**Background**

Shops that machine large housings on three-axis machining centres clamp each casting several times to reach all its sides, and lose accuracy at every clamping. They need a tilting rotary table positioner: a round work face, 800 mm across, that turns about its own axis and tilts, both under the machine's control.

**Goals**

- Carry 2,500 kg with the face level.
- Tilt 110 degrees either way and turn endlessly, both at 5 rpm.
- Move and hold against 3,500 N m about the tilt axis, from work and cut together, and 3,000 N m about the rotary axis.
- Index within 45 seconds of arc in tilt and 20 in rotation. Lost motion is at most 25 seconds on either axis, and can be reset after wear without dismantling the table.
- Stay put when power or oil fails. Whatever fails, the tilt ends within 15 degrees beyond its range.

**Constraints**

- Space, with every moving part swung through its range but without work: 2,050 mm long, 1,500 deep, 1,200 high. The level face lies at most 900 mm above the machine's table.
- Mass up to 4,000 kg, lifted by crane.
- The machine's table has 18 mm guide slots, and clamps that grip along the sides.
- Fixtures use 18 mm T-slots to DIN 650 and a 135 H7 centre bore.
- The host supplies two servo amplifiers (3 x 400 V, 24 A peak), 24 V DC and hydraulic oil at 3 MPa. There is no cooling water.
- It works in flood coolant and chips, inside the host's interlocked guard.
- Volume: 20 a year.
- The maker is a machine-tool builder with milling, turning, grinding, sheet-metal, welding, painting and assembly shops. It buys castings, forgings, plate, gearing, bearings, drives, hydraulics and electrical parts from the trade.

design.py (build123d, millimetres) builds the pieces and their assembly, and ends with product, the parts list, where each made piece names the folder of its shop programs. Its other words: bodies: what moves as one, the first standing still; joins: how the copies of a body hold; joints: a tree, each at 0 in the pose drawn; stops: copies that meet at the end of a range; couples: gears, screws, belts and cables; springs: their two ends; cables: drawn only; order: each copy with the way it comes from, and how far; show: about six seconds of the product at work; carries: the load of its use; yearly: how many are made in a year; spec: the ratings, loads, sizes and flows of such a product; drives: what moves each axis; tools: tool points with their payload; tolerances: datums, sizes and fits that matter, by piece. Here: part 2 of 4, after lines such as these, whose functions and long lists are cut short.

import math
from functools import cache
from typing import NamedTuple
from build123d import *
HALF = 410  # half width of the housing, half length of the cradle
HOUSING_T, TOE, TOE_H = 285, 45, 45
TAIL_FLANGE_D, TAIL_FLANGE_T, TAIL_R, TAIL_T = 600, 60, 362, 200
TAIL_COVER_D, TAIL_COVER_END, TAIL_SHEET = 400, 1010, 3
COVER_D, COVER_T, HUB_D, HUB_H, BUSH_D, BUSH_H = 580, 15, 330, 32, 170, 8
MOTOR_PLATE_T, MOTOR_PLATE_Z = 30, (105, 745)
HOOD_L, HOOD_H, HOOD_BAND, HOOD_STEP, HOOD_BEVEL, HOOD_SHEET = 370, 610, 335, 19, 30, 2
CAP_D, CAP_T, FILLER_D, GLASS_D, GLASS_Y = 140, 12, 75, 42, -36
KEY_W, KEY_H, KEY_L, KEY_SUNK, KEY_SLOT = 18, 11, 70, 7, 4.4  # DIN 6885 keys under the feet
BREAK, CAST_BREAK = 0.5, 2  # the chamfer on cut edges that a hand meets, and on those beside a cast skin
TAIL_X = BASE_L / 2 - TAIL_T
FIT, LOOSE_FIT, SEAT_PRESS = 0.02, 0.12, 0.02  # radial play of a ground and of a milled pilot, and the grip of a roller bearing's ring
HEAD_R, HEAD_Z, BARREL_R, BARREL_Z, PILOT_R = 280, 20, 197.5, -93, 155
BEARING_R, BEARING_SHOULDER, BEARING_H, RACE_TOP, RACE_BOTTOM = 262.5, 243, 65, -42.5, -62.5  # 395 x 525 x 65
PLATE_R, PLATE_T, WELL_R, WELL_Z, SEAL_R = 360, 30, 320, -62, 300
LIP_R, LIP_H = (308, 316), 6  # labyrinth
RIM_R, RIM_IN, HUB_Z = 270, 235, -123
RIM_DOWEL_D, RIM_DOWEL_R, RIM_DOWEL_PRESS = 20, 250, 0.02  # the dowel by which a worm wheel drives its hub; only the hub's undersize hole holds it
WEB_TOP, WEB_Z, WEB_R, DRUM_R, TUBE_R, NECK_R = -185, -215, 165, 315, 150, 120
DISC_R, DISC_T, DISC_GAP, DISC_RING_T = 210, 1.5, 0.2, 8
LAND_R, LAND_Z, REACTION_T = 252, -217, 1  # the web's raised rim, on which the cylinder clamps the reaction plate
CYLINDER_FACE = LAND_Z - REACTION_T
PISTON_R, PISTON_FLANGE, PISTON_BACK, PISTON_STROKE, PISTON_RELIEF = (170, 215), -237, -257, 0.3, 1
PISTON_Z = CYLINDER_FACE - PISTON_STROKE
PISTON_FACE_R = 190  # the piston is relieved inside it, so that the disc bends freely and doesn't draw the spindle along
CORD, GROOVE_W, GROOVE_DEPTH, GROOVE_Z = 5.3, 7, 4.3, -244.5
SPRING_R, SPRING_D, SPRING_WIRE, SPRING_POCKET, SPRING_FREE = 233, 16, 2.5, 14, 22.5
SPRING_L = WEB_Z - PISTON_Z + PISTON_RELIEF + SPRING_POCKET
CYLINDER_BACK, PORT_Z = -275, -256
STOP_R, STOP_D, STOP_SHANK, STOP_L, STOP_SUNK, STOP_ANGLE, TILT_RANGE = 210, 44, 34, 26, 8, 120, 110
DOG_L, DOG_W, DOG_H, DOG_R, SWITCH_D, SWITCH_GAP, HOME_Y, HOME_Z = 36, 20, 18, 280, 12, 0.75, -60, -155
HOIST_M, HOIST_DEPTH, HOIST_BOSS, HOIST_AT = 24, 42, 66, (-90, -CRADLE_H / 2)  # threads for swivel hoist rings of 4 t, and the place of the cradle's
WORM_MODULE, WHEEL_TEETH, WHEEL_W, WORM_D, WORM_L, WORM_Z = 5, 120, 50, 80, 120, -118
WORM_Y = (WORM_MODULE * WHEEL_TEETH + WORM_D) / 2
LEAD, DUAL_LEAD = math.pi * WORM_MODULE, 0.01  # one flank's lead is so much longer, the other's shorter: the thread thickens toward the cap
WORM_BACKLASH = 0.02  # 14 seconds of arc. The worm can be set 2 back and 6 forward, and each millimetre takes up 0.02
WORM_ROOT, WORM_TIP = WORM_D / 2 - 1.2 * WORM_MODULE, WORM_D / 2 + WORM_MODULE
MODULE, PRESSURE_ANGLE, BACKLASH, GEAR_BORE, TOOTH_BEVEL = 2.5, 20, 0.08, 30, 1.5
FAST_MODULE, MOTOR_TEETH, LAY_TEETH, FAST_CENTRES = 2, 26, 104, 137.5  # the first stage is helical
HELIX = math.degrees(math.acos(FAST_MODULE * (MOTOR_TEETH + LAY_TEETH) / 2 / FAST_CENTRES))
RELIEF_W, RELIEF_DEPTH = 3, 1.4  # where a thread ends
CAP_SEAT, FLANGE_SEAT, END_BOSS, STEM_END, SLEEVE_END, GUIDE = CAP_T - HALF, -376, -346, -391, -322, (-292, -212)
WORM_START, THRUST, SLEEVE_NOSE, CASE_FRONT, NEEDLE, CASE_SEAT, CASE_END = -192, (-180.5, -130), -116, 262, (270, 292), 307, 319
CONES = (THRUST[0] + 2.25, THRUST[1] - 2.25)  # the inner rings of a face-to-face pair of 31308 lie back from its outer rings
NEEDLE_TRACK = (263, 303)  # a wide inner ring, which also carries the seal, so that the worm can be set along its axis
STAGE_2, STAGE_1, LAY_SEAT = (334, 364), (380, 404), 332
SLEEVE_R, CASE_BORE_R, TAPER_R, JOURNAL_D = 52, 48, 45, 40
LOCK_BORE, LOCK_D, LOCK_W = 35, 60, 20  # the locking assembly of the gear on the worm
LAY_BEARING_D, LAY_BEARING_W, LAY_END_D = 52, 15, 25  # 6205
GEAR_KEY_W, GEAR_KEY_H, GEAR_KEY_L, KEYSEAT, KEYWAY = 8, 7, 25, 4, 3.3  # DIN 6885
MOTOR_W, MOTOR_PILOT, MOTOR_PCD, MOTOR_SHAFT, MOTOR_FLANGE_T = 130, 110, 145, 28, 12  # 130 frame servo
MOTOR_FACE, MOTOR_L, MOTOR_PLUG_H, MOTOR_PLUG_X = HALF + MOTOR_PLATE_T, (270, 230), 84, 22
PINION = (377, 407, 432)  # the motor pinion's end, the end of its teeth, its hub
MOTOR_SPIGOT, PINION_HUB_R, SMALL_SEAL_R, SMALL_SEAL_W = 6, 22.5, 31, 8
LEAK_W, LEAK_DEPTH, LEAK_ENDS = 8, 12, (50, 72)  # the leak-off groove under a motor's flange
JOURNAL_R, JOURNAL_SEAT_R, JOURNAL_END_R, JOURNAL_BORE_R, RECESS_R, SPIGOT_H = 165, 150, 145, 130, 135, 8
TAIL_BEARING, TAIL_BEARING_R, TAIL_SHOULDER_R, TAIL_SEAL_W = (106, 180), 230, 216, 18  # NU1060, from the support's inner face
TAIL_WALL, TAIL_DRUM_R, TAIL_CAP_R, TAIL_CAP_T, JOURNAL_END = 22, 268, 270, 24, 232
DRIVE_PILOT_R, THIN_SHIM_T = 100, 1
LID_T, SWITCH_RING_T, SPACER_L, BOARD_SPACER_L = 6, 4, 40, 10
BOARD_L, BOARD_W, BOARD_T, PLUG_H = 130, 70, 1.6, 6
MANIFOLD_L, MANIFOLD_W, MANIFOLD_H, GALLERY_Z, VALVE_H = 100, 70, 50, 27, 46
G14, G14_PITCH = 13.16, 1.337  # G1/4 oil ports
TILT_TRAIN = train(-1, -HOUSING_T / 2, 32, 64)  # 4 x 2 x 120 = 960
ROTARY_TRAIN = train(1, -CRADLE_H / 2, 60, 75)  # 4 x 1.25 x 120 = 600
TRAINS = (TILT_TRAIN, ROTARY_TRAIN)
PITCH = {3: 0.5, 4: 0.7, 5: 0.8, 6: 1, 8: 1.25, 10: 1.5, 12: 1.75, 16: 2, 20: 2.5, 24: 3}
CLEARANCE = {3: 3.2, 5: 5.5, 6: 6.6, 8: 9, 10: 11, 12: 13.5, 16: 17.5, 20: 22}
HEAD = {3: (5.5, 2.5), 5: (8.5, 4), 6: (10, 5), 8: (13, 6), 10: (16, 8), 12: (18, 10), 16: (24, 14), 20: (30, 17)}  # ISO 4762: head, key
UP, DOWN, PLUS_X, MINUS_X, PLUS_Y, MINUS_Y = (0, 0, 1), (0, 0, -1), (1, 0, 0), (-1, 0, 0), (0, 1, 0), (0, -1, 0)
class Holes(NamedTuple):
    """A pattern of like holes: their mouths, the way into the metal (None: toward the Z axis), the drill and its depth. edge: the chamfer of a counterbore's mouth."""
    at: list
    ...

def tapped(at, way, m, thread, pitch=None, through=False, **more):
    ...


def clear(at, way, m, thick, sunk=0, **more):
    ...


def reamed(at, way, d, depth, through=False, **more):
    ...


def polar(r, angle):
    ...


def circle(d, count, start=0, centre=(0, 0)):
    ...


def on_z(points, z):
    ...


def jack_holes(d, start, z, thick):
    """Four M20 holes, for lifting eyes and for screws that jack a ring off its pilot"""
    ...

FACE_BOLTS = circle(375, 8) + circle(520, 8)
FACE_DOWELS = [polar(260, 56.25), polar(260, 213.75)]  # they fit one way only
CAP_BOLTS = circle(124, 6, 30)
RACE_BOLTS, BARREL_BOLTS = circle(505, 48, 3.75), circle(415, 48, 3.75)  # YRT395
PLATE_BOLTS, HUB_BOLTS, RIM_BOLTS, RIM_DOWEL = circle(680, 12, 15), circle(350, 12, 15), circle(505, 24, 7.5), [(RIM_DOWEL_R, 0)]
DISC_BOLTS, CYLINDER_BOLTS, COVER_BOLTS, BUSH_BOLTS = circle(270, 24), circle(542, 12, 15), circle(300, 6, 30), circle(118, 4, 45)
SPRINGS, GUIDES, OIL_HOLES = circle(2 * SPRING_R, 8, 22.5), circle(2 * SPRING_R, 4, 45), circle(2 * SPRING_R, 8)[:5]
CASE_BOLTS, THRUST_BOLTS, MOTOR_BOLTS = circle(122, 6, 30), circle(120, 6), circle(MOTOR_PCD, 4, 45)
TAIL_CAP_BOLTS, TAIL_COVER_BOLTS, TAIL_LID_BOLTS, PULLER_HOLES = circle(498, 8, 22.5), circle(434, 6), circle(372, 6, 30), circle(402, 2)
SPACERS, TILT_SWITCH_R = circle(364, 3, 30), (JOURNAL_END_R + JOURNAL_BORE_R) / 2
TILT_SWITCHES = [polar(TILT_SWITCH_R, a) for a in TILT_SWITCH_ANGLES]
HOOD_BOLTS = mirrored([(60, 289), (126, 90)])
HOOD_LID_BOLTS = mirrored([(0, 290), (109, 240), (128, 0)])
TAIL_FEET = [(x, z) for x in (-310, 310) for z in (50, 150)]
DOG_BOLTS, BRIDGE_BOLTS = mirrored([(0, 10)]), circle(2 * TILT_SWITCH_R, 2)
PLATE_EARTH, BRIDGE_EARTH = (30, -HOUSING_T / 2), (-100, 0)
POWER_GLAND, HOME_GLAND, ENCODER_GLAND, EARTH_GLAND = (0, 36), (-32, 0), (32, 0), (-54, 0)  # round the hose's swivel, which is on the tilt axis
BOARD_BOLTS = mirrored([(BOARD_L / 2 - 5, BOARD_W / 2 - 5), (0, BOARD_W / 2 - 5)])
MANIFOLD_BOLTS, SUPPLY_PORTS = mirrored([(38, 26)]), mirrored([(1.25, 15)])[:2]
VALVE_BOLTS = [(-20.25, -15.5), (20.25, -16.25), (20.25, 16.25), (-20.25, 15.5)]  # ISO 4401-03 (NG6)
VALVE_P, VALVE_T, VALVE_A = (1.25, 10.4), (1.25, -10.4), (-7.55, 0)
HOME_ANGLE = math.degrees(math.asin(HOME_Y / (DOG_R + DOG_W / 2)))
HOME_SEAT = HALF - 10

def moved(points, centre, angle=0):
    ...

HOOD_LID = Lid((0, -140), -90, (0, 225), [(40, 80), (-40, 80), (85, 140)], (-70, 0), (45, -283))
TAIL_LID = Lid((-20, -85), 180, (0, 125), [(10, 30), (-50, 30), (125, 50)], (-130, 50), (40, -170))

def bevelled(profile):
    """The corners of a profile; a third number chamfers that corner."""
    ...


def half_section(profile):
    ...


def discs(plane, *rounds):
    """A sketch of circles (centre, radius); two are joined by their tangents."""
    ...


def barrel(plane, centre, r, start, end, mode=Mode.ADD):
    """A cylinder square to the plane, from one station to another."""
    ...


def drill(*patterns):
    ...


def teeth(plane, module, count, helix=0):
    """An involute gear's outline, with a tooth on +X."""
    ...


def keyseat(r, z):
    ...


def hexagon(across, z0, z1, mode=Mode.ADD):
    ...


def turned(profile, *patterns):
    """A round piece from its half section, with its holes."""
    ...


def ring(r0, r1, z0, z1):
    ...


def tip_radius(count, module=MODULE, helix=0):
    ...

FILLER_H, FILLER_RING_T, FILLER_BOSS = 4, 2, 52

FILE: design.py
def height_shim_outline():
    """From the middle of the tail support's foot, outward."""
    with BuildSketch() as outline:
        with Locations((0, KEY_W)):
            Rectangle(TAIL_T, HALF - KEY_W, align=(Align.CENTER, Align.MIN))
        with Locations(*[(z - TAIL_T / 2, x) for x, z in TAIL_FEET if x > 0]):
            Circle(20.6 / 2, mode=Mode.SUBTRACT)  # close, so that the foot screws place it
    return outline.sketch


def make_height_shim():
    """Its thickness is chosen at assembly, to bring the tail bearing into line with the spindle"""
    return flat_piece(height_shim_outline(), THIN_SHIM_T)


TAIL_CAP_TOP = TAIL_T + TAIL_CAP_T
TAIL_CAP = [(JOURNAL_END_R + 3, TAIL_T), (TAIL_SHOULDER_R - 4, TAIL_T), (TAIL_SHOULDER_R - 4, TAIL_BEARING[1] + 0.2), (TAIL_BEARING_R - FIT, TAIL_BEARING[1] + 0.2, 1),
            (TAIL_BEARING_R - FIT, TAIL_T), (TAIL_CAP_R, TAIL_T), (TAIL_CAP_R, TAIL_CAP_TOP, 2), (JOURNAL_END_R + 20, TAIL_CAP_TOP, 1),
            (JOURNAL_END_R + 20, TAIL_CAP_TOP - TAIL_SEAL_W), (JOURNAL_END_R + 3, TAIL_CAP_TOP - TAIL_SEAL_W)]
TAIL_CAP_SCREWS = clear(on_z(TAIL_CAP_BOLTS, TAIL_CAP_TOP), DOWN, 12, TAIL_CAP_T, 13, edge=BREAK)
TAIL_CAP_JACKS = jack_holes(498, 45, TAIL_CAP_TOP, TAIL_CAP_T)._replace(sink=20 + 2 * BREAK)
TAIL_CAP_HOLES = [TAIL_CAP_SCREWS, TAIL_CAP_JACKS, tapped(on_z(TAIL_COVER_BOLTS + SPACERS, TAIL_CAP_TOP), DOWN, 6, 13)]


def make_tail_cap():
    return turned(TAIL_CAP, *TAIL_CAP_HOLES)


# ---------------------------------------------------------------- spindle, wheel and clamp
BEARING_PLATE = [(BEARING_SHOULDER + 3, -88), (285, -88), (285, WELL_Z), (WELL_R - FIT, WELL_Z, 1), (WELL_R - FIT, -PLATE_T), (PLATE_R - 0.5, -PLATE_T), (PLATE_R - 0.5, 0),
                 (LIP_R[1], 0), (LIP_R[1], LIP_H), (LIP_R[0], LIP_H), (LIP_R[0], 0), (SEAL_R, 0, 1), (SEAL_R, -HEAD_Z), (SEAL_R - 12, -HEAD_Z), (SEAL_R - 12, -HEAD_Z - 4),
                 (BEARING_R, -HEAD_Z - 4, 1), (BEARING_R, RACE_BOTTOM), (BEARING_SHOULDER + 3, RACE_BOTTOM)]
PLATE_SCREWS = clear(on_z(PLATE_BOLTS, 0), DOWN, 12, PLATE_T, 13)
PLATE_JACKS = jack_holes(680, 0, 0, PLATE_T)
BEARING_PLATE_HOLES = [PLATE_SCREWS, PLATE_JACKS, tapped(on_z(RACE_BOLTS, RACE_BOTTOM), DOWN, 8, 18)]


def make_bearing_plate():
    return turned(BEARING_PLATE, *BEARING_PLATE_HOLES)


RIB_R, RIB_Z = 112, (-HEAD_Z, -36)  # a rib in the bore, by which the spindle is held and lifted
SPINDLE = [(152, HEAD_Z), (HEAD_R - FIT, HEAD_Z, 1), (HEAD_R - FIT, -HEAD_Z, 1), (BARREL_R, -HEAD_Z), (BARREL_R, BARREL_Z, 1), (PILOT_R, BARREL_Z, 1),
           (PILOT_R, BARREL_Z + 10), (151, BARREL_Z + 10), (149, RIB_Z[1], 4), (RIB_R + 1, RIB_Z[1]), (RIB_R, RIB_Z[0]), (149, RIB_Z[0], 4)]
RIB_HOLES = Holes(on_z(circle(260, 4), RIB_Z[0]), DOWN, 6.6, RIB_Z[0] - RIB_Z[1], True)
SPINDLE_HOLES = [RIB_HOLES, tapped(on_z(FACE_BOLTS, HEAD_Z), DOWN, 16, 28), reamed(on_z(FACE_DOWELS, HEAD_Z), DOWN, 20, 22),
                 tapped(on_z(BARREL_BOLTS, -HEAD_Z), UP, 8, 17), tapped(on_z(HUB_BOLTS, BARREL_Z), UP, 16, 28)]


def make_spindle():
    return turned(SPINDLE, *SPINDLE_HOLES)


DISC_Z = WEB_Z - DISC_GAP
DISC_SEAT = DISC_Z + THIN_SHIM_T
WHEEL_HUB = [(125, BARREL_Z + SPIGOT_H), (PILOT_R - FIT, BARREL_Z + SPIGOT_H, 1), (PILOT_R - FIT, BARREL_Z), (RIM_R - LOOSE_FIT, BARREL_Z), (RIM_R - LOOSE_FIT, HUB_Z, 1), (TUBE_R, HUB_Z),
             (TUBE_R, DISC_SEAT), (NECK_R, DISC_SEAT), (NECK_R, CYLINDER_BACK + 3, 1.5), (94, CYLINDER_BACK + 3), (97, -190), (122, -165)]
HUB_SCREWS = clear(on_z(HUB_BOLTS, HUB_Z), UP, 16, BARREL_Z - HUB_Z)
WHEEL_HUB_HOLES = [HUB_SCREWS, tapped(on_z(RIM_BOLTS, HUB_Z), UP, 12, BARREL_Z - HUB_Z, through=True), tapped(on_z(DISC_BOLTS, DISC_SEAT), UP, 10, 19),
                   tapped([(0, STOP_R, HUB_Z)], UP, 16, BARREL_Z - HUB_Z, through=True, bore=STOP_D, sunk=STOP_SUNK), reamed(on_z(RIM_DOWEL, HUB_Z), UP, RIM_DOWEL_D - RIM_DOWEL_PRESS, BARREL_Z - HUB_Z, True)]


def make_wheel_hub():
    return turned(WHEEL_HUB, *WHEEL_HUB_HOLES)


WHEEL_BOTTOM = WORM_Z - WHEEL_W / 2
RIM_SCREWS = clear(on_z(RIM_BOLTS, WHEEL_BOTTOM), UP, 12, HUB_Z - WHEEL_BOTTOM)


def washer_outline(outer, inner, *patterns):
    """A flat ring with its cut holes, given as (places, diameter)."""
    with BuildSketch() as outline:
        Circle(outer)
        Circle(inner, mode=Mode.SUBTRACT)
        for places, d in patterns:
            with Locations(*places):
                Circle(d / 2, mode=Mode.SUBTRACT)
    return outline.sketch


def open_wires(face):
    """The outline of a cut plate, and its openings that are wider than a screw hole."""
    return [wire for wire in face.wires() if wire.bounding_box().size.X > CLEARANCE[12]]


def flat_piece(outline, thick, *patterns, broken=False):
    with BuildPart() as piece:
        extrude(outline, amount=thick, dir=UP)
        if broken:
            chamfer([e for face in piece.faces().filter_by(Plane.XY) for wire in open_wires(face) for e in wire.edges()], BREAK)
        drill(*patterns)
    return piece.part


def clamp_disc_outline():
    return washer_outline(DISC_R, NECK_R + 0.2, (DISC_BOLTS, CLEARANCE[10]))


def make_clamp_disc():
    return flat_piece(clamp_disc_outline(), DISC_T)


def reaction_plate_outline():
    return washer_outline(COVER_D / 2 - 0.5, PISTON_R[0] - 2, (CYLINDER_BOLTS, CLEARANCE[12]), (SPRINGS, SPRING_D + 4))


def make_reaction_plate():
    """The disc's second friction face. Its clamped rim takes the torque without play; it bends 0.5 over 40, with 200 MPa."""
    return flat_piece(reaction_plate_outline(), REACTION_T)


def disc_ring_outline():
    return washer_outline(TUBE_R - 1, NECK_R + 0.5, (DISC_BOLTS, CLEARANCE[10]))


def make_disc_ring():
    return flat_piece(disc_ring_outline(), DISC_RING_T)


def make_disc_shim():
    """Its thickness is chosen at assembly, to set the disc's gap to the web."""
    return flat_piece(disc_ring_outline(), THIN_SHIM_T)


PISTON_IN, PISTON_OUT = PISTON_R[0] + 0.1, PISTON_R[1] - 0.1
GROOVE = (GROOVE_Z + GROOVE_W / 2, GROOVE_Z - GROOVE_W / 2)
SPRING_FACE = PISTON_Z - PISTON_RELIEF
PISTON_BLANK = [(PISTON_IN, SPRING_FACE, 0.5), (PISTON_FACE_R, SPRING_FACE), (PISTON_FACE_R, PISTON_Z), (DISC_R + 2, PISTON_Z), (DISC_R + 2, SPRING_FACE), (LAND_R - 2, SPRING_FACE), (LAND_R - 2, PISTON_FLANGE), (PISTON_OUT, PISTON_FLANGE),
                (PISTON_OUT, PISTON_BACK + 5, 1), (PISTON_OUT - 10, PISTON_BACK + 5), (PISTON_OUT - 10, PISTON_BACK), (PISTON_IN, PISTON_BACK, 1)]
GUIDE_HOLES = Holes(on_z(GUIDES, SPRING_FACE), DOWN, 16.5, SPRING_FACE - PISTON_FLANGE, True)
PISTON_HOLES = [GUIDE_HOLES, Holes(on_z(SPRINGS, SPRING_FACE), DOWN, SPRING_D + 1, SPRING_POCKET, flat=True)]


def make_clamp_piston():
    """Its face presses the reaction plate and the rim of the disc against the web."""
    with BuildPart() as piston:
        revolve(half_section(PISTON_BLANK), Axis.Z)
        for r in (PISTON_IN, PISTON_OUT):
            revolve(half_section(ring(r - GROOVE_DEPTH, r + GROOVE_DEPTH, *GROOVE)), Axis.Z, mode=Mode.SUBTRACT)
        drill(*PISTON_HOLES)
    return piston.part


CYLINDER_FLOOR, NECK_SEAL_R, NECK_SEAL_W = PISTON_FLANGE - 1, NECK_R + 15, 15
CYLINDER = [(COVER_D / 2 - LOOSE_FIT, CYLINDER_FACE, 1), (LAND_R, CYLINDER_FACE), (LAND_R, CYLINDER_FLOOR), (PISTON_R[1], CYLINDER_FLOOR, 1), (PISTON_R[1], PISTON_BACK), (PISTON_R[0], PISTON_BACK),
            (PISTON_R[0], PISTON_Z - 5, 1), (TUBE_R + 3, PISTON_Z - 5), (TUBE_R + 3, -240), (NECK_R + 3, -240), (NECK_R + 3, CYLINDER_BACK + 20), (NECK_SEAL_R, CYLINDER_BACK + 20),
            (NECK_SEAL_R, CYLINDER_BACK, 1), (COVER_D / 2 - LOOSE_FIT, CYLINDER_BACK)]
CYLINDER_SCREWS = clear(on_z(CYLINDER_BOLTS, CYLINDER_BACK), UP, 12, CYLINDER_FACE - CYLINDER_BACK, 13)
CYLINDER_JACKS = jack_holes(542, 30, CYLINDER_FACE, CYLINDER_FACE - CYLINDER_BACK)
BLEED_HOLE = tapped([(0, PISTON_R[1] - 7, CYLINDER_BACK)], UP, 10, PISTON_BACK - CYLINDER_BACK, 1, True, bore=15, sunk=4)  # at the top when the axis lies level
CYLINDER_HOLES = [CYLINDER_SCREWS, CYLINDER_JACKS, BLEED_HOLE, reamed(on_z(GUIDES, CYLINDER_FLOOR), DOWN, 16, 22), tapped(on_z(COVER_BOLTS, CYLINDER_BACK), UP, 8, 17),
                  tapped([(COVER_D / 2, 0, PORT_Z)], MINUS_X, G14, 16, G14_PITCH, bore=18, sunk=2), Holes([(COVER_D / 2, 0, PORT_Z)], MINUS_X, 7, COVER_D / 2 - PISTON_R[1] + 4)]


def make_clamp_cylinder():
    """The walls of its ring groove are finish-milled, since no wheel reaches them"""
    return turned(CYLINDER, *CYLINDER_HOLES)


def make_return_spring():
    """Eight give 1,800 N against 480 N of O-ring drag. Drawn as its envelope"""
    return turned(ring(SPRING_D / 2 - SPRING_WIRE, SPRING_D / 2, 0, SPRING_L))


STOP_PIN = [(CLEARANCE[16] / 2, -STOP_SUNK), (STOP_D / 2 - LOOSE_FIT, -STOP_SUNK, 0.5), (STOP_D / 2 - LOOSE_FIT, 0), (STOP_SHANK / 2, 0), (STOP_SHANK / 2, STOP_L, 1), (CLEARANCE[16] / 2, STOP_L)]


def make_stop_pin():
    """Its sunk foot takes the 62 kN of the drive's peak torque; with the screw's preload the shank bears 410 MPa."""
    return turned(STOP_PIN)


DOG_SCREWS = clear(on_z(DOG_BOLTS, DOG_H), DOWN, 6, DOG_H, 6)  # the heads lie flush, as they pass under the tilt switches


def make_dog():
    with BuildPart() as dog:
        Box(DOG_W, DOG_L, DOG_H, align=(Align.CENTER, Align.CENTER, Align.MIN))
        drill(DOG_SCREWS)
    return dog.part


# ---------------------------------------------------------------- outer cover, hub and filler
COVER_BORE_R = 50
COVER_SCREWS = clear(on_z(COVER_BOLTS, COVER_T), DOWN, 8, COVER_T, 9, edge=BREAK)
COVER_HOLES = [COVER_SCREWS, tapped(on_z(BUSH_BOLTS, COVER_T), DOWN, 5, COVER_T, through=True)]


def cover_outline():
    return washer_outline(COVER_D / 2 - 0.5, COVER_BORE_R)


def make_round_cover():
    return flat_piece(cover_outline(), COVER_T, *COVER_HOLES, broken=True)


HUB_BORE_R, BUSH_FLOOR = 76, 8
HUB = [(HUB_BORE_R, 0, 1), (HUB_D / 2, 0), (HUB_D / 2, HUB_H, 1.5), (HUB_BORE_R, HUB_H, 1)]


def make_hub():
    return turned(HUB)


# The bush's collar draws the hub against the cover
BUSH = [(COVER_BORE_R - 5, -10), (COVER_BORE_R - 0.25, -10, 1), (COVER_BORE_R - 0.25, 0), (HUB_BORE_R - 0.05, 0, 1), (HUB_BORE_R - 0.05, HUB_H), (BUSH_D / 2, HUB_H),
        (BUSH_D / 2, HUB_H + BUSH_H, 1), (HUB_BORE_R - 5, HUB_H + BUSH_H, 1), (HUB_BORE_R - 5, BUSH_FLOOR), (COVER_BORE_R - 5, BUSH_FLOOR)]
BUSH_SCREWS = clear(on_z(BUSH_BOLTS, BUSH_FLOOR), DOWN, 5, BUSH_FLOOR)


def make_hub_bush():
    return turned(BUSH, BUSH_SCREWS)


FILLER_THREAD, FILLER_L, FILLER_KEY, FILLER_SOCKET = (HOIST_M, PITCH[HOIST_M]), 26, 12, 8
FILLER_BLANK = [(0, -FILLER_L), (FILLER_THREAD[0] / 2, -FILLER_L, 2), (FILLER_THREAD[0] / 2, 0), (FILLER_D / 2, 0), (FILLER_D / 2, FILLER_H, 1), (0, FILLER_H)]
FILLER_RELIEF, FILLER_NECK_R = (-5, 0), 9.8
FILLER_PILOT = Holes([(0, 0, FILLER_H)], DOWN, FILLER_KEY, FILLER_SOCKET + 3)
FILLER_SPANNER = Holes(on_z(circle(52, 4), FILLER_H), DOWN, 9, FILLER_H, True)  # for a face spanner


def make_filler_plug():
    with BuildPart() as plug:
        revolve(half_section(FILLER_BLANK), Axis.Z)
        revolve(half_section(ring(FILLER_NECK_R, FILLER_D / 2, *FILLER_RELIEF)), Axis.Z, mode=Mode.SUBTRACT)
        drill(FILLER_PILOT, FILLER_SPANNER)
        hexagon(FILLER_KEY + 0.2, FILLER_H - FILLER_SOCKET, FILLER_H, Mode.SUBTRACT)
    return plug.part


# ---------------------------------------------------------------- worm set
# Worm and wheel are bought as a matched dual-lead set: the worm case-hardened and thread-ground, the spun bronze wheel throated with a hob of its form.
# The shop has no thread grinder and no such hob
# By DIN 3996 the flanks bear 264 MPa at the tilt's rated torque and 374 at its peak, against 520; the teeth shear with 52 MPa, against 100.
WORM_SHANK_R, SEAT_R, NEEDLE_TRACK_R, NEEDLE_R = 33, JOURNAL_D / 2 + 0.01, 24, 31
NEEDLE_JOURNAL_R = JOURNAL_D / 2 + 0.005  # k5
WORM_THREAD = (JOURNAL_D, 1.5, WORM_START, CONES[0] + 1)  # for the locknut: size, pitch, from, to
WORM_BLANK = [(0, WORM_START), (JOURNAL_D / 2, WORM_START, 1), (JOURNAL_D / 2, CONES[0] + 1), (SEAT_R, CONES[0] + 1), (SEAT_R, CONES[1]), (26, CONES[1]), (26, THRUST[1] + 6),
              (WORM_SHANK_R, THRUST[1] + 6, 2), (WORM_SHANK_R, -WORM_L / 2), (WORM_TIP, -WORM_L / 2, 5), (WORM_TIP, WORM_L / 2, 5), (WORM_SHANK_R, WORM_L / 2),
              (WORM_SHANK_R, NEEDLE_TRACK[0] - 9, 2), (NEEDLE_TRACK_R - 0.5, NEEDLE_TRACK[0] - 9), (NEEDLE_TRACK_R - 0.5, NEEDLE_TRACK[0]), (NEEDLE_JOURNAL_R, NEEDLE_TRACK[0]),
              (NEEDLE_JOURNAL_R, NEEDLE_TRACK[1]), (JOURNAL_D / 2 - 0.1, NEEDLE_TRACK[1]), (JOURNAL_D / 2 - 0.1, STAGE_2[0], 0.5), (LOCK_BORE / 2 - 0.01, STAGE_2[0]),
              (LOCK_BORE / 2 - 0.01, STAGE_2[1], 1), (0, STAGE_2[1])]
CENTRE_D, CENTRE_DEPTH = 6, 3


def centre_holes(z0, z1):
    for z, way in ((z0, 1), (z1, -1)):
        revolve(half_section([(0, z), (CENTRE_D / 2, z), (0, z + way * CENTRE_DEPTH)]), Axis.Z, mode=Mode.SUBTRACT)


def flank_height(side, r, turn, play=0):
    """Where the lower (-1) or upper (1) flank of the worm's groove lies along its axis."""
    return turn * LEAD * (1 + side * DUAL_LEAD) + side * (LEAD / 4 + play / 2 + (r - WORM_D / 2) * math.tan(math.radians(PRESSURE_ANGLE)))


def make_worm():
    corners = ((WORM_ROOT, -1), (WORM_TIP + 1, -1), (WORM_TIP + 1, 1), (WORM_ROOT, 1))
    groove = lambda turn: half_section([(r, flank_height(side, r, turn, WORM_BACKLASH)) for r, side in corners]).face()
    with BuildPart() as worm:
        revolve(Rot(0, 0, 90) * half_section(WORM_BLANK), Axis.Z)
        turns = math.ceil(WORM_L / 2 / LEAD + 0.5)
        for k in range(-turns, turns):
            path = Wire([Edge.make_helix(LEAD, LEAD, WORM_D / 2, (0, 0, k * LEAD))])
            add(Solid.sweep_multi([groove(k), groove(k + 1)], path, is_frenet=True), mode=Mode.SUBTRACT)
        centre_holes(WORM_START, STAGE_2[1])
    return worm.part


WHEEL_R, THROAT_R = WORM_MODULE * (WHEEL_TEETH + 3) / 2, WORM_D / 2 - WORM_MODULE
WHEEL_BORE = [(0, WHEEL_BOTTOM), (RIM_IN, WHEEL_BOTTOM), (RIM_IN, HUB_Z), (RIM_R, HUB_Z), (RIM_R, BARREL_Z - 1), (RIM_R + 1, BARREL_Z), (0, BARREL_Z)]
WHEEL_HOLES = [RIM_SCREWS, jack_holes(505, 45, HUB_Z, HUB_Z - WHEEL_BOTTOM)]
WHEEL_DOG_HOLES = tapped(on_z(moved(DOG_BOLTS, polar(DOG_R, HOME_ANGLE), HOME_ANGLE), WHEEL_BOTTOM), UP, 6, 13)


def wheel_flank(side, h, r):
    """The angle from a tooth's middle to the flank that the worm generates, at the radius r and h above the wheel's middle plane."""
    pitch = LEAD * (1 + side * DUAL_LEAD) * WHEEL_TEETH / math.tau
    rack = lambda u: flank_height(side, math.hypot(u, h), math.atan2(h, u) / math.tau)  # the worm's section in that plane, u from its axis
    low, high = WORM_D / 4, WORM_TIP + WORM_MODULE
    while high - low > 1e-7:
        u = (low + high) / 2
        x = (WORM_Y - u - pitch) * 0.002 / (rack(u + 0.001) - rack(u - 0.001))  # its normal passes through the pitch point
        low, high = (u, high) if math.hypot(x, WORM_Y - u) > r else (low, u)
    return math.degrees(math.atan2(x, WORM_Y - u) - (x - rack(u)) / pitch)


def tooth_space(h):
    root, top = WORM_Y - math.sqrt((WORM_TIP + 0.2 * WORM_MODULE) ** 2 - h ** 2), WHEEL_R + 0.5
    left, right = ([(*polar(r, start - 90 + wheel_flank(side, h, r)), h) for r in (root, (root + top) / 2, top)] for side, start in ((1, 0), (-1, 360 / WHEEL_TEETH)))
    return Wire([Edge.make_three_point_arc(*left), Edge.make_line(left[-1], right[-1]), Edge.make_three_point_arc(*reversed(right)), Edge.make_line(right[0], left[0])])


@cache
def toothed_rim():
    """About its middle plane, for a worm on -Y."""
    with BuildPart() as rim:
        with BuildSketch(Plane.XZ):
            with Locations((RIM_IN - 5, 0)):
                Rectangle(WHEEL_R - RIM_IN + 5, WHEEL_W, align=(Align.MIN, Align.CENTER))
            with Locations((WORM_Y, 0)):
                Circle(THROAT_R, mode=Mode.SUBTRACT)
        revolve(axis=Axis.Z)
        space = Solid.make_loft([tooth_space(k * (WHEEL_W + 1) / 6) for k in range(-3, 4)])
        add([Rot(0, 0, 360 * k / WHEEL_TEETH) * space for k in range(WHEEL_TEETH)], mode=Mode.SUBTRACT, clean=False)
    return rim.part


def worm_wheel(t, *patterns):
    """The hub's dowel stands in a radial slot, so the wheel can still be clocked in to 0.005 on the running spindle.
    Its 24 screws then hold 29,000 N m by friction; the dowel alone would take the peak torque with 165 MPa of shear."""
    with BuildPart() as wheel:
        add(Pos(0, 0, WORM_Z) * Rot(180 if t.worm[0] > 0 else 0, 0, 0) * toothed_rim(), clean=False)
        revolve(half_section(WHEEL_BORE), Axis.Z, mode=Mode.SUBTRACT)
        with BuildSketch(Plane.XY.offset(WHEEL_BOTTOM)):
            SlotCenterPoint((RIM_IN, 0), (RIM_DOWEL_R + 4, 0), RIM_DOWEL_D + 2 * FIT)
        extrude(amount=HUB_Z - WHEEL_BOTTOM, mode=Mode.SUBTRACT)
        drill(*WHEEL_HOLES, *patterns)
    return wheel.part


def make_tilt_worm_wheel():
    return worm_wheel(TILT_TRAIN)


def make_rotary_worm_wheel():
    return worm_wheel(ROTARY_TRAIN, WHEEL_DOG_HOLES)


# ---------------------------------------------------------------- the worm's mounting
# The sleeve holds the worm's thrust bearings, and its stem screws through the thrust flange: a turn sets the worm on by 1.5 and takes up 0.03 of backlash.
# A jam nut locks it. The tilt's is set behind the worm cap, the rotary's through the cradle's rear window.
# The pair of 31308 (146 kN) lasts 8,500 hours at the tilt's rated torque and 400 rpm, and 65,000 at the 3,500 N m that a load may have.
STEM_THREAD, RING_THREAD, STEM_KEY, STEM_SOCKET = (50, 1.5), (95, 1.5), 17, 14
TAPER_SEAT_R, SLEEVE_FLOOR, SLEEVE_STEP = TAPER_R + 0.005, WORM_START - 5, THRUST[1] - 0.5
STEM_RELIEF, RING_RELIEF = (SLEEVE_END - RELIEF_W, SLEEVE_END), (SLEEVE_STEP, SLEEVE_STEP + RELIEF_W)
WORM_SLEEVE = [(0, STEM_END), (STEM_THREAD[0] / 2, STEM_END, 1.5), (STEM_THREAD[0] / 2, SLEEVE_END), (SLEEVE_R - 0.01, SLEEVE_END, 1), (SLEEVE_R - 0.01, SLEEVE_NOSE, 1.5),
               (RING_THREAD[0] / 2, SLEEVE_NOSE, 0.5), (RING_THREAD[0] / 2, SLEEVE_STEP), (TAPER_SEAT_R, SLEEVE_STEP, 0.5), (TAPER_SEAT_R, THRUST[0]), (38, THRUST[0]), (38, SLEEVE_FLOOR), (0, SLEEVE_FLOOR)]
SLEEVE_PILOT = Holes([(0, 0, SLEEVE_FLOOR)], DOWN, 25, 4)  # where the drill ends
STEM_PILOT, TOMMY_HOLES = Holes([(0, 0, STEM_END)], UP, STEM_KEY, STEM_SOCKET + 3), Holes(on_z(circle(2 * SLEEVE_R, 6), SLEEVE_END + 12), None, 10, 14)


def make_worm_sleeve():
    with BuildPart() as sleeve:
        revolve(half_section(WORM_SLEEVE), Axis.Z)
        revolve(half_section(ring(STEM_THREAD[0] / 2 - RELIEF_DEPTH, SLEEVE_R, *STEM_RELIEF)), Axis.Z, mode=Mode.SUBTRACT)
        barrel(Plane.XY, (0, 0), RING_THREAD[0] / 2 + 0.3, *RING_RELIEF, Mode.SUBTRACT)
        drill(SLEEVE_PILOT, STEM_PILOT, TOMMY_HOLES)
        hexagon(STEM_KEY + 0.2, STEM_END, STEM_END + STEM_SOCKET, Mode.SUBTRACT)
    return sleeve.part


RING_NUT = [(38, THRUST[1], 0.5), (RING_THREAD[0] / 2, THRUST[1], 1), (RING_THREAD[0] / 2, SLEEVE_NOSE, 1), (38, SLEEVE_NOSE, 0.5)]
RING_NUT_HOLES = Holes(on_z(circle(84, 4), SLEEVE_NOSE), DOWN, 5, 6)  # for a face spanner


def make_ring_nut():
    """Clamps the outer rings of the thrust bearings; fitted with thread lock."""
    return turned(RING_NUT, RING_NUT_HOLES)


NUT_WELL_R, FLANGE_THREAD = 45, (FLANGE_SEAT + 4, END_BOSS + 1)
THRUST_FLANGE = [(NUT_WELL_R, CAP_SEAT, 0.5), (CAP_D / 2 - 0.3, CAP_SEAT, 0.5), (CAP_D / 2 - 0.3, FLANGE_SEAT), (SLEEVE_R - 0.3, FLANGE_SEAT), (SLEEVE_R - 0.3, FLANGE_THREAD[1], 1),
                 (STEM_THREAD[0] / 2, FLANGE_THREAD[1], 0.5), (STEM_THREAD[0] / 2, FLANGE_THREAD[0], 0.5), (NUT_WELL_R, FLANGE_THREAD[0])]
THRUST_SCREWS = clear(on_z(THRUST_BOLTS, CAP_SEAT), UP, 8, FLANGE_SEAT - CAP_SEAT, 9)
THRUST_FLANGE_HOLES = [THRUST_SCREWS, tapped(on_z(CAP_BOLTS, CAP_SEAT), UP, 6, 14)]


def make_thrust_flange():
    """Its six screws hold 150 kN, against the 43 kN of the peak torque."""
    return turned(THRUST_FLANGE, *THRUST_FLANGE_HOLES)


WORM_CAP = [(0, -3), (NUT_WELL_R - 0.3, -3, 1), (NUT_WELL_R - 0.3, 0), (CAP_D / 2 - 0.3, 0), (CAP_D / 2 - 0.3, CAP_T, 0.5), (0, CAP_T)]
CAP_SCREWS = clear(on_z(CAP_BOLTS, CAP_T), DOWN, 6, CAP_T, 7)


def make_worm_cap():
    return turned(WORM_CAP, CAP_SCREWS)


CASE_R, NEEDLE_SEAT_R, WORM_SEAL_Z = 70, NEEDLE_R - SEAT_PRESS, NEEDLE[1] + 2
WORM_CASE = [(NEEDLE_SEAT_R, CASE_FRONT, 1), (CASE_BORE_R - 0.01, CASE_FRONT, 1), (CASE_BORE_R - 0.01, CASE_SEAT), (CASE_R, CASE_SEAT), (CASE_R, CASE_END, 1),
             (SMALL_SEAL_R, CASE_END, 1), (SMALL_SEAL_R, WORM_SEAL_Z), (27, WORM_SEAL_Z), (27, NEEDLE[1]), (NEEDLE_SEAT_R, NEEDLE[1])]
CASE_SCREWS = clear(on_z(CASE_BOLTS, CASE_END), DOWN, 8, CASE_END - CASE_SEAT)


def make_worm_case():
    """Carries the needle bearing, and the seal between the worm's bath and the gear pocket."""
    return turned(WORM_CASE, CASE_SCREWS)


# ---------------------------------------------------------------- gears
LAY_KEYS_Z, MOTOR_KEY_Z = (STAGE_2[0] + 18, STAGE_1[0] + 10), PINION[0] + 20
LAY_START, LAY_END, LAY_PRESS = LAY_SEAT - LAY_BEARING_W, HALF + LAY_BEARING_W, 0.015
LAY_JOURNAL_R = LAY_END_D / 2 + 0.005  # k5
LAYSHAFT = [(0, LAY_START), (LAY_JOURNAL_R, LAY_START, 1), (LAY_JOURNAL_R, LAY_SEAT), (16.5, LAY_SEAT), (16.5, STAGE_2[0]), (GEAR_BORE / 2 + LAY_PRESS, STAGE_2[0]),
            (GEAR_BORE / 2 + LAY_PRESS, HALF, 0.5), (LAY_JOURNAL_R, HALF), (LAY_JOURNAL_R, LAY_END, 1), (0, LAY_END)]


def make_layshaft():
    with BuildPart() as shaft:
        revolve(half_section(LAYSHAFT), Axis.Z)
        for z in LAY_KEYS_Z:
            keyseat(GEAR_BORE / 2, z)
        centre_holes(LAY_START, LAY_END)
    return shaft.part


class Gear(NamedTuple):
    """A gear: its teeth from z0 to z1, its bore, its hub's radius and end (0 without one), and its module and helix angle."""
    count: int
    z0: float
    z1: float
    bore: float = GEAR_BORE
    hub: float = 0
    hub_end: float = 0
    module: float = MODULE
    helix: float = 0

    def ends(self):
        return min(self.z0, self.hub_end or self.z0), max(self.z1, self.hub_end)

    def keyed(self):
        return self.bore != LOCK_BORE

    def inside(self):
        """Its bore from z0 to z1; without a key, it widens for the locking assembly."""
        (z0, z1), r = self.ends(), self.bore / 2
        return [(r, z0, 0.5), *([(r, z1, 0.5)] if self.keyed() else [(r, z1 - LOCK_W), (LOCK_D / 2, z1 - LOCK_W), (LOCK_D / 2, z1, 0.5)])]


# The first stage runs at up to 14 m/s. Its helical teeth are finish-hobbed in heat-treated steel and never quenched, so they keep the hob's accuracy: 430 MPa on the flanks.
MOTOR_PINION = Gear(MOTOR_TEETH, PINION[0], PINION[1], MOTOR_SHAFT, PINION_HUB_R, PINION[2], FAST_MODULE, HELIX)
LAY_WHEEL = Gear(LAY_TEETH, *STAGE_1, hub=25, hub_end=STAGE_2[1] + 6, module=FAST_MODULE, helix=-HELIX)
# The second stage runs at 6 m/s at most, and is case-hardened after hobbing. Its pinions are wider, since the gears move with the worms.
TILT_PINION, ROTARY_PINION = (Gear(t.pinion, STAGE_2[0], LAY_WHEEL.hub_end) for t in TRAINS)
TILT_GEAR, ROTARY_GEAR = (Gear(t.gear, *STAGE_2, LOCK_BORE) for t in TRAINS)

def gear(g):
    """Hobbed with 0.16 of backlash a pair: 5 seconds of arc at the spindle for both stages."""
    (z0, z1), width, tip = g.ends(), g.z1 - g.z0, tip_radius(g.count, g.module, g.helix)
    twist = math.degrees(2 * width * math.sin(math.radians(g.helix)) / g.module / g.count)
    outline = teeth(Plane.XY.offset(g.z0).rotated((0, 0, -twist / 2)), g.module, g.count, g.helix)
    with BuildPart() as piece:
        if g.helix:
            add(Solid.extrude_linear_with_rotation(outline, (0, 0, g.z0), (0, 0, width), twist))
        else:
            extrude(outline, amount=width, dir=UP)
        revolve(half_section([(0, g.z0), (tip + 1, g.z0, TOOTH_BEVEL + 1), (tip + 1, g.z1, TOOTH_BEVEL + 1), (0, g.z1)]), Axis.Z, mode=Mode.INTERSECT)
        if g.hub:
            revolve(half_section([(0, z0), (g.hub, z0), (g.hub, z1, 1) if z1 > g.z1 else (g.hub, z1), (0, z1)]), Axis.Z)
        outside = [(g.hub or LOCK_D, z1), (g.hub or LOCK_D, z0)]
        revolve(half_section([(0, z0), *bevelled(g.inside() + outside)[:-2], (0, z1)]), Axis.Z, mode=Mode.SUBTRACT)
        if g.keyed():
            with Locations((0, 0, z0)):
                Box(g.bore / 2 + KEYWAY, GEAR_KEY_W, z1 - z0, align=(Align.MIN, Align.CENTER, Align.MIN), mode=Mode.SUBTRACT)
    return piece.part


def make_motor_pinion():
    return gear(MOTOR_PINION)


def make_layshaft_wheel():
    return gear(LAY_WHEEL)


def make_tilt_pinion():
    return gear(TILT_PINION)


def make_tilt_gear():
    return gear(TILT_GEAR)


def make_rotary_pinion():
    return gear(ROTARY_PINION)


def make_rotary_gear():
    return gear(ROTARY_GEAR)


# In the motor's pilot bore, between the casting and the motor's spigot; z = 0 on the motor's flange. It comes out with the motor.
CARRIER_R, CARRIER_END, CARRIER_GROOVE, CARRIER_GROOVE_R, CARRIER_NECK_R = MOTOR_PILOT / 2 - LOOSE_FIT / 2, -MOTOR_SPIGOT - 0.2, (-24, -20), 52.65, 50
CARRIER_SEAT = SMALL_SEAL_W - MOTOR_PLATE_T
SEAL_CARRIER = [(SMALL_SEAL_R, -MOTOR_PLATE_T, 0.5), (CARRIER_R, -MOTOR_PLATE_T, 1), (CARRIER_R, -LEAK_DEPTH - 2), (CARRIER_NECK_R, -LEAK_DEPTH - 2), (CARRIER_NECK_R, CARRIER_END, 0.5),
                (CARRIER_NECK_R - 6, CARRIER_END, 0.5), (CARRIER_NECK_R - 6, -LEAK_DEPTH - 2), (PINION_HUB_R + 2, -LEAK_DEPTH - 2), (PINION_HUB_R + 2, CARRIER_SEAT), (SMALL_SEAL_R, CARRIER_SEAT)]
LEAK_HOLES = Holes(on_z(circle(2 * CARRIER_NECK_R, 6), 2 - LEAK_DEPTH), None, 4, 6, True)


def make_seal_carrier():
    """Its lip seal runs on the pinion's hub and keeps the oil from the motor, however the cradle tilts."""
    with BuildPart() as carrier:
        revolve(half_section(SEAL_CARRIER), Axis.Z)
        revolve(half_section(ring(CARRIER_GROOVE_R, MOTOR_PILOT, *CARRIER_GROOVE)), Axis.Z, mode=Mode.SUBTRACT)
        drill(LEAK_HOLES)
    return carrier.part


# ---------------------------------------------------------------- motor cover and tail cover
HOOD_SHELL_L, HOOD_BEND_R = HOOD_L - LID_T, 2
HOOD_SIDE = HOUSING_T / 2 - HOOD_STEP
HOOD_UPPER = [(HOOD_SIDE - HOOD_BEVEL, HOOD_H / 2), (HOOD_SIDE, HOOD_H / 2 - HOOD_BEVEL), (HOOD_SIDE, HOOD_BAND / 2 + HOOD_STEP), (HOUSING_T / 2, HOOD_BAND / 2)]
HOOD_CORNERS = HOOD_UPPER + [(x, -y) for x, y in reversed(HOOD_UPPER)]  # one half's outside, from the top down


def hood_outline(inset=0):
    """The motor cover's section with the radii of its bends, so far inside its skin."""
    with BuildSketch() as outline:
        Polygon(*reversed(HOOD_CORNERS + [(-x, -y) for x, y in HOOD_CORNERS]), align=None)
        if inset:
            offset(amount=-inset, kind=Kind.INTERSECTION)
        hollow = lambda v: HOOD_BAND / 2 + HOOD_STEP / 2 < abs(v.Y) < HOOD_BAND / 2 + 2 * HOOD_STEP
        fillet([v for v in outline.vertices() if not hollow(v)], max(HOOD_BEND_R + HOOD_SHEET - inset, 1))
        fillet([v for v in outline.vertices() if hollow(v)], HOOD_BEND_R + inset)
    return outline.sketch


def make_motor_cover_half():
    with BuildPart() as half:
        extrude(hood_outline(), amount=HOOD_SHELL_L, dir=UP)
        extrude(hood_outline(HOOD_SHEET), amount=HOOD_SHELL_L, dir=UP, mode=Mode.SUBTRACT)
        split(bisect_by=Plane.YZ, keep=Keep.TOP)
    return half.part


def frame_outline(outline, opening, lugs, cut=0):
    """A narrow frame with a round lug at each screw"""
    with BuildSketch() as window:
        add(opening)
        with Locations(*lugs):
            Circle(9, mode=Mode.SUBTRACT)
    with BuildSketch() as frame:
        add(outline)
        add(window.sketch, mode=Mode.SUBTRACT)
        if cut:
            with Locations(*lugs):
                Circle(cut / 2, mode=Mode.SUBTRACT)
    return frame.sketch


FRAME_W = 10
HOOD_END_HOLES = tapped(on_z(HOOD_LID_BOLTS, LID_T), DOWN, 6, LID_T, through=True)


def hood_foot_outline():
    return frame_outline(hood_outline(HOOD_SHEET + 0.1), hood_outline(FRAME_W), HOOD_BOLTS, CLEARANCE[6])


def hood_end_outline():
    return frame_outline(hood_outline(HOOD_SHEET + 0.1), hood_outline(FRAME_W), HOOD_LID_BOLTS)


def make_motor_cover_foot():
    return flat_piece(hood_foot_outline(), LID_T)


def make_motor_cover_rim():
    return flat_piece(hood_end_outline(), LID_T, HOOD_END_HOLES)


def lid_holes(lid):
    """For the board's spacers, the receptacles, the breather and the plug that drains leak-off oil"""
    return [tapped(on_z(moved(BOARD_BOLTS, lid.board), LID_T), DOWN, 3, LID_T, through=True), tapped(on_z(lid.receptacles, LID_T), DOWN, 20, LID_T, 1.5, True),
            tapped(on_z([lid.breather, lid.drain], LID_T), DOWN, 12, LID_T, 1.5, True)]


def lid_outline(outline, bolts, lid):
    with BuildSketch() as sketch:
        add(outline)
        for places, d in ((bolts + moved(MANIFOLD_BOLTS, lid.manifold, lid.turn), CLEARANCE[6]), (moved(SUPPLY_PORTS, lid.manifold, lid.turn), 23)):
            with Locations(*places):
                Circle(d / 2, mode=Mode.SUBTRACT)
    return sketch.sketch


def hood_lid_outline():
    return lid_outline(hood_outline(), HOOD_LID_BOLTS, HOOD_LID)


def make_motor_cover_lid():
    return flat_piece(hood_lid_outline(), LID_T, *lid_holes(HOOD_LID), broken=True)


TAIL_SHELL_START = TAIL_CAP_TOP + LID_T
TAIL_SHELL_L, TAIL_SHELL_R = TAIL_COVER_END - LID_T - TAIL_X - TAIL_SHELL_START, TAIL_COVER_D / 2 - TAIL_SHEET
TAIL_END_HOLES = tapped(on_z(TAIL_LID_BOLTS, LID_T), DOWN, 6, LID_T, through=True)


def make_tail_cover_shell():
    return turned(ring(TAIL_SHELL_R, TAIL_COVER_D / 2, 0, TAIL_SHELL_L))


def tail_foot_outline():
    return washer_outline(230, TAIL_SHELL_R - 2, (TAIL_COVER_BOLTS, CLEARANCE[6]))


def make_tail_cover_foot():
    return flat_piece(tail_foot_outline(), LID_T, broken=True)


def tail_end_outline():
    return frame_outline(discs(Plane.XY, ((0, 0), TAIL_SHELL_R - 0.1)), discs(Plane.XY, ((0, 0), TAIL_SHELL_R - 12)), TAIL_LID_BOLTS)


def make_tail_cover_rim():
    return flat_piece(tail_end_outline(), LID_T, TAIL_END_HOLES)


def tail_lid_outline():
    return lid_outline(discs(Plane.XY, ((0, 0), TAIL_SHELL_R)), TAIL_LID_BOLTS, TAIL_LID)


def make_tail_cover_lid():
    return flat_piece(tail_lid_outline(), LID_T, *lid_holes(TAIL_LID), broken=True)


# ---------------------------------------------------------------- switches, valves and board
def switch_ring_outline():
    return washer_outline(191, TILT_SWITCH_R - 13, (SPACERS, CLEARANCE[6]), (TILT_SWITCHES, SWITCH_D + 0.5))


def make_switch_ring():
    return flat_piece(switch_ring_outline(), SWITCH_RING_T)


BRIDGE_W, BRIDGE_BOSS_R, GLAND_H = 24, 52, 24
GLAND_HOLES = [tapped(on_z(places, LID_T), DOWN, m, LID_T, 1.5, True) for m, places in ((20, [POWER_GLAND]), (12, [HOME_GLAND, ENCODER_GLAND, EARTH_GLAND]))]
BRIDGE_HOLES = [*GLAND_HOLES, tapped([(0, 0, LID_T)], DOWN, 20, LID_T, 1.5, True), tapped([(*BRIDGE_EARTH, LID_T)], DOWN, 6, LID_T, through=True)]


def bridge_outline():
    with BuildSketch() as outline:
        Rectangle(2 * JOURNAL_END_R, BRIDGE_W)
        Circle(JOURNAL_END_R, mode=Mode.INTERSECT)
        Circle(BRIDGE_BOSS_R)
        fillet([v for v in outline.vertices() if abs(v.X) < BRIDGE_BOSS_R and abs(abs(v.Y) - BRIDGE_W / 2) < 0.1], 15)
        with Locations(*BRIDGE_BOLTS):
            Circle(CLEARANCE[5] / 2, mode=Mode.SUBTRACT)
    return outline.sketch


def make_cable_bridge():
    """Across the journal's mouth: it carries the hose's swivel, and its glands take the pull of the cradle's cables."""
    return flat_piece(bridge_outline(), LID_T, *BRIDGE_HOLES)


def port(at, way):
    return tapped(at, way, G14, 13, G14_PITCH)


SWITCH_PORT_X = -24
HOSE_PORT, SUPPLY = port([(-MANIFOLD_L / 2, 0, GALLERY_Z)], PLUS_X), port(on_z(SUPPLY_PORTS, 0), UP)
SWITCH_PORTS = (port([(MANIFOLD_L / 2, 0, GALLERY_Z)], MINUS_X), port([(SWITCH_PORT_X, MANIFOLD_W / 2, GALLERY_Z)], MINUS_Y))
MANIFOLD_HOLES = [HOSE_PORT, SUPPLY, *SWITCH_PORTS, tapped(on_z(MANIFOLD_BOLTS, 0), UP, 6, 12), tapped(on_z(VALVE_BOLTS, MANIFOLD_H), DOWN, 5, 11),
                  Holes(HOSE_PORT.at, PLUS_X, 8, MANIFOLD_L - 10), Holes(SWITCH_PORTS[1].at, MINUS_Y, 5, MANIFOLD_W / 2),
                  Holes(on_z([VALVE_P, VALVE_T], MANIFOLD_H), DOWN, 6, MANIFOLD_H - 14), Holes(on_z([VALVE_A], MANIFOLD_H), DOWN, 6, MANIFOLD_H - GALLERY_Z)]


def make_manifold():
    with BuildPart() as block:
        Box(MANIFOLD_L, MANIFOLD_W, MANIFOLD_H, align=(Align.CENTER, Align.CENTER, Align.MIN))
        drill(*MANIFOLD_HOLES)
    return block.part


def make_terminal_board():
    with BuildPart() as board:
        Box(BOARD_L, BOARD_W, BOARD_T, align=(Align.CENTER, Align.CENTER, Align.MIN))
        drill(clear(on_z(BOARD_BOLTS, BOARD_T), DOWN, 3, BOARD_T))
    return board.part


# ---------------------------------------------------------------- bought parts
@cache
def make_cap_screw(m, length):
    head, key = HEAD[m]
    with BuildPart() as screw:
        revolve(half_section([(0, -length), (m / 2, -length, min(0.6, 0.12 * m)), (m / 2, 0), (head / 2, 0), (head / 2, m, m / 10), (0, m)]), Axis.Z)
        hexagon(key, 0.45 * m, m, Mode.SUBTRACT)
    return screw.part


def make_countersunk_screw():
    with BuildPart() as screw:
        revolve(half_section([(0, -12), (2.5, -12, 0.5), (2.5, -3.1), (5.6, 0), (0, 0)]), Axis.Z)
        hexagon(3, -2.2, 0, Mode.SUBTRACT)
    return screw.part


def make_set_screw(m):
    """16 long."""
    with BuildPart() as screw:
        revolve(half_section([(0, -16), (m / 2, -16, 0.6), (m / 2, 0), (0, 0)]), Axis.Z)
        hexagon(m / 2, -0.4 * m - 1, 0, Mode.SUBTRACT)
    return screw.part


@cache
def make_dowel(d):
    return turned([(0, 0), (d / 2, 0, d / 10), (d / 2, DOWEL_L, d / 10), (0, DOWEL_L)])


DOWEL_L = 40


@cache
def make_key(w, h, length):
    with BuildPart() as key:
        with BuildSketch():
            SlotOverall(length - 0.1, w)
        extrude(amount=h)
    return key.part


@cache
def make_o_ring(bore, cord):
    with BuildPart() as seal:
        Torus((bore + cord) / 2, cord / 2)
    return seal.part


@cache
def make_lip_seal(r0, r1, w):
    t = min(3, 0.2 * w, (r1 - r0) / 4)
    return turned([(r0, 0.7 * w), (r0, 0.55 * w), (r0 + t, 0), (r1, 0), (r1, w), (r1 - t, w), (r1 - t, 4 * t / 3), (r0 + 2 * t, 4 * t / 3), (r0 + 5 * t / 3, 0.85 * w), (r0 + 2 * t / 3, 0.85 * w)])


RACE_SCREWS = Holes(on_z(RACE_BOLTS, RACE_TOP), DOWN, 9.3, RACE_TOP - RACE_BOTTOM, True)
BARREL_SCREWS = Holes(on_z(BARREL_BOLTS, -HEAD_Z - BEARING_H), UP, 9.3, BEARING_H, True, bore=15, sunk=9)
RACEWAY_R, RUN = 222, 0.04  # each bought bearing is drawn as two rings with this gap


def make_main_bearing_inner():
    top, bottom = -HEAD_Z, -HEAD_Z - BEARING_H
    return turned([(BARREL_R, top, 1), (BEARING_SHOULDER, top), (BEARING_SHOULDER, RACE_TOP + RUN), (RACEWAY_R, RACE_TOP + RUN), (RACEWAY_R, RACE_BOTTOM - RUN),
                   (BEARING_SHOULDER, RACE_BOTTOM - RUN), (BEARING_SHOULDER, bottom), (BARREL_R, bottom)], BARREL_SCREWS)


def make_main_bearing_outer():
    return turned(ring(RACEWAY_R + RUN, BEARING_R, RACE_BOTTOM, RACE_TOP), RACE_SCREWS)


@cache
def make_race(r0, r1, w):
    return turned([(*corner, 0.5) for corner in ring(r0, r1, 0, w)])


BALL_TRACK = [(16.8, 0, 0.5), (16.8, 4), (15.3, 4), (15.3, LAY_BEARING_W - 4), (16.8, LAY_BEARING_W - 4), (16.8, LAY_BEARING_W, 0.5)]  # the inner ring's groove; the balls are drawn as a rib of the outer ring


def make_ball_bearing_inner():
    return turned([(LAY_END_D / 2, 0, 0.5), *BALL_TRACK, (LAY_END_D / 2, LAY_BEARING_W, 0.5)])


def make_ball_bearing_outer():
    track = [(r + RUN, z if bevel else z - math.copysign(RUN, z - LAY_BEARING_W / 2), *bevel) for r, z, *bevel in BALL_TRACK]
    return turned([(LAY_BEARING_D / 2, 0, 0.5), (LAY_BEARING_D / 2, LAY_BEARING_W, 0.5), *reversed(track)])


@cache
def make_locknut(d, outer, w):
    with BuildPart() as nut:
        revolve(half_section([(d / 2, 0), (0.85 * outer / 2, 0), (outer / 2, 2.5), (outer / 2, w), (d / 2, w)]), Axis.Z)
        with PolarLocations(outer / 2, 4):
            Box(5, 6, 3 * w, mode=Mode.SUBTRACT)
    return nut.part


def make_locking_assembly():
    """Its cones are drawn as one ring"""
    with BuildPart() as lock:
        revolve(half_section(ring(LOCK_BORE / 2 - 0.01, LOCK_D / 2, 0, LOCK_W)), Axis.Z)
        with BuildSketch(Plane.XY.offset(LOCK_W)):
            with PolarLocations((LOCK_BORE + LOCK_D) / 4, 12):
                Circle(HEAD[6][0] / 2)
                RegularPolygon(HEAD[6][1] / 2, 6, major_radius=False, mode=Mode.SUBTRACT)
        extrude(amount=6)
    return lock.part


MOTOR_SCREWS = Holes(on_z(MOTOR_BOLTS, MOTOR_FLANGE_T), DOWN, 9, MOTOR_FLANGE_T, True)
PLUG_END = 45  # the motor's plugs end so far short of its back


def make_servo_case(length, brake):
    with BuildPart() as case:
        with BuildSketch():
            Rectangle(MOTOR_W, MOTOR_W)
            Circle(82, mode=Mode.INTERSECT)
        extrude(amount=MOTOR_FLANGE_T)
        with BuildSketch(Plane.XY.offset(MOTOR_FLANGE_T)) as body:
            Rectangle(MOTOR_W, MOTOR_W)
            chamfer(body.vertices(), 40)
        extrude(amount=length - MOTOR_FLANGE_T - 35)
        barrel(Plane.XY, (0, 0), 50, length - 35, length)  # the absolute encoder
        barrel(Plane.XY, (0, 0), MOTOR_PILOT / 2 - 0.01, -MOTOR_SPIGOT, 0)
        with Locations((0, MOTOR_W / 2 - 15, length - PLUG_END - 30)):
            Box(2 * MOTOR_PLUG_X + 26, MOTOR_PLUG_H - MOTOR_W / 2 + 15, 30, align=(Align.CENTER, Align.MIN, Align.CENTER))
        for x, r in ((-MOTOR_PLUG_X, 14), (MOTOR_PLUG_X, 12)):
            barrel(Plane.XY, (x, MOTOR_PLUG_H), r, length - PLUG_END - 50, length - PLUG_END)
        if brake:
            barrel(Plane.XY, (MOTOR_W / 2 + 5, 0), 9, length - PLUG_END - 40, length - PLUG_END)
        barrel(Plane.XY, (0, 0), 17.5 + RUN, -MOTOR_SPIGOT, 60, Mode.SUBTRACT)
        drill(MOTOR_SCREWS)
    return case.part


SHAFT_END = PINION[0] + 1 - MOTOR_FACE


def make_servo_shaft():
    shoulder = PINION[2] - MOTOR_FACE
    with BuildPart() as shaft:
        revolve(half_section([(0, SHAFT_END), (MOTOR_SHAFT / 2 - 0.005, SHAFT_END, 0.5), (MOTOR_SHAFT / 2 - 0.005, shoulder), (17.5, shoulder), (17.5, 60 - RUN), (0, 60 - RUN)]), Axis.Z)
        keyseat(MOTOR_SHAFT / 2, MOTOR_KEY_Z - MOTOR_FACE)
        drill(tapped([(0, 0, SHAFT_END)], UP, 8, 19))
    return shaft.part


def fitting(thread, length, across, high, body=0, body_end=0, bore=0):
    """A part that screws in along -Z up to its hexagon, with a round body above."""
    with BuildPart() as part:
        barrel(Plane.XY, (0, 0), thread / 2, -length, 0)
        hexagon(across, 0, high)
        if body:
            barrel(Plane.XY, (0, 0), body / 2, high, body_end)
        if bore:
            barrel(Plane.XY, (0, 0), bore / 2, -length, max(high, body_end), Mode.SUBTRACT)
    return part.part


NIPPLE_L, NIPPLE_END = MOTOR_FACE + 2 - (COVER_D / 2 - 2), 30
HOME_SWITCH_L = round(HOME_SEAT - math.sqrt((math.hypot(DOG_R + DOG_W / 2, DOG_L / 2) + SWITCH_GAP) ** 2 - (HOME_Y + 6) ** 2), 1)
SWITCH_L = 55
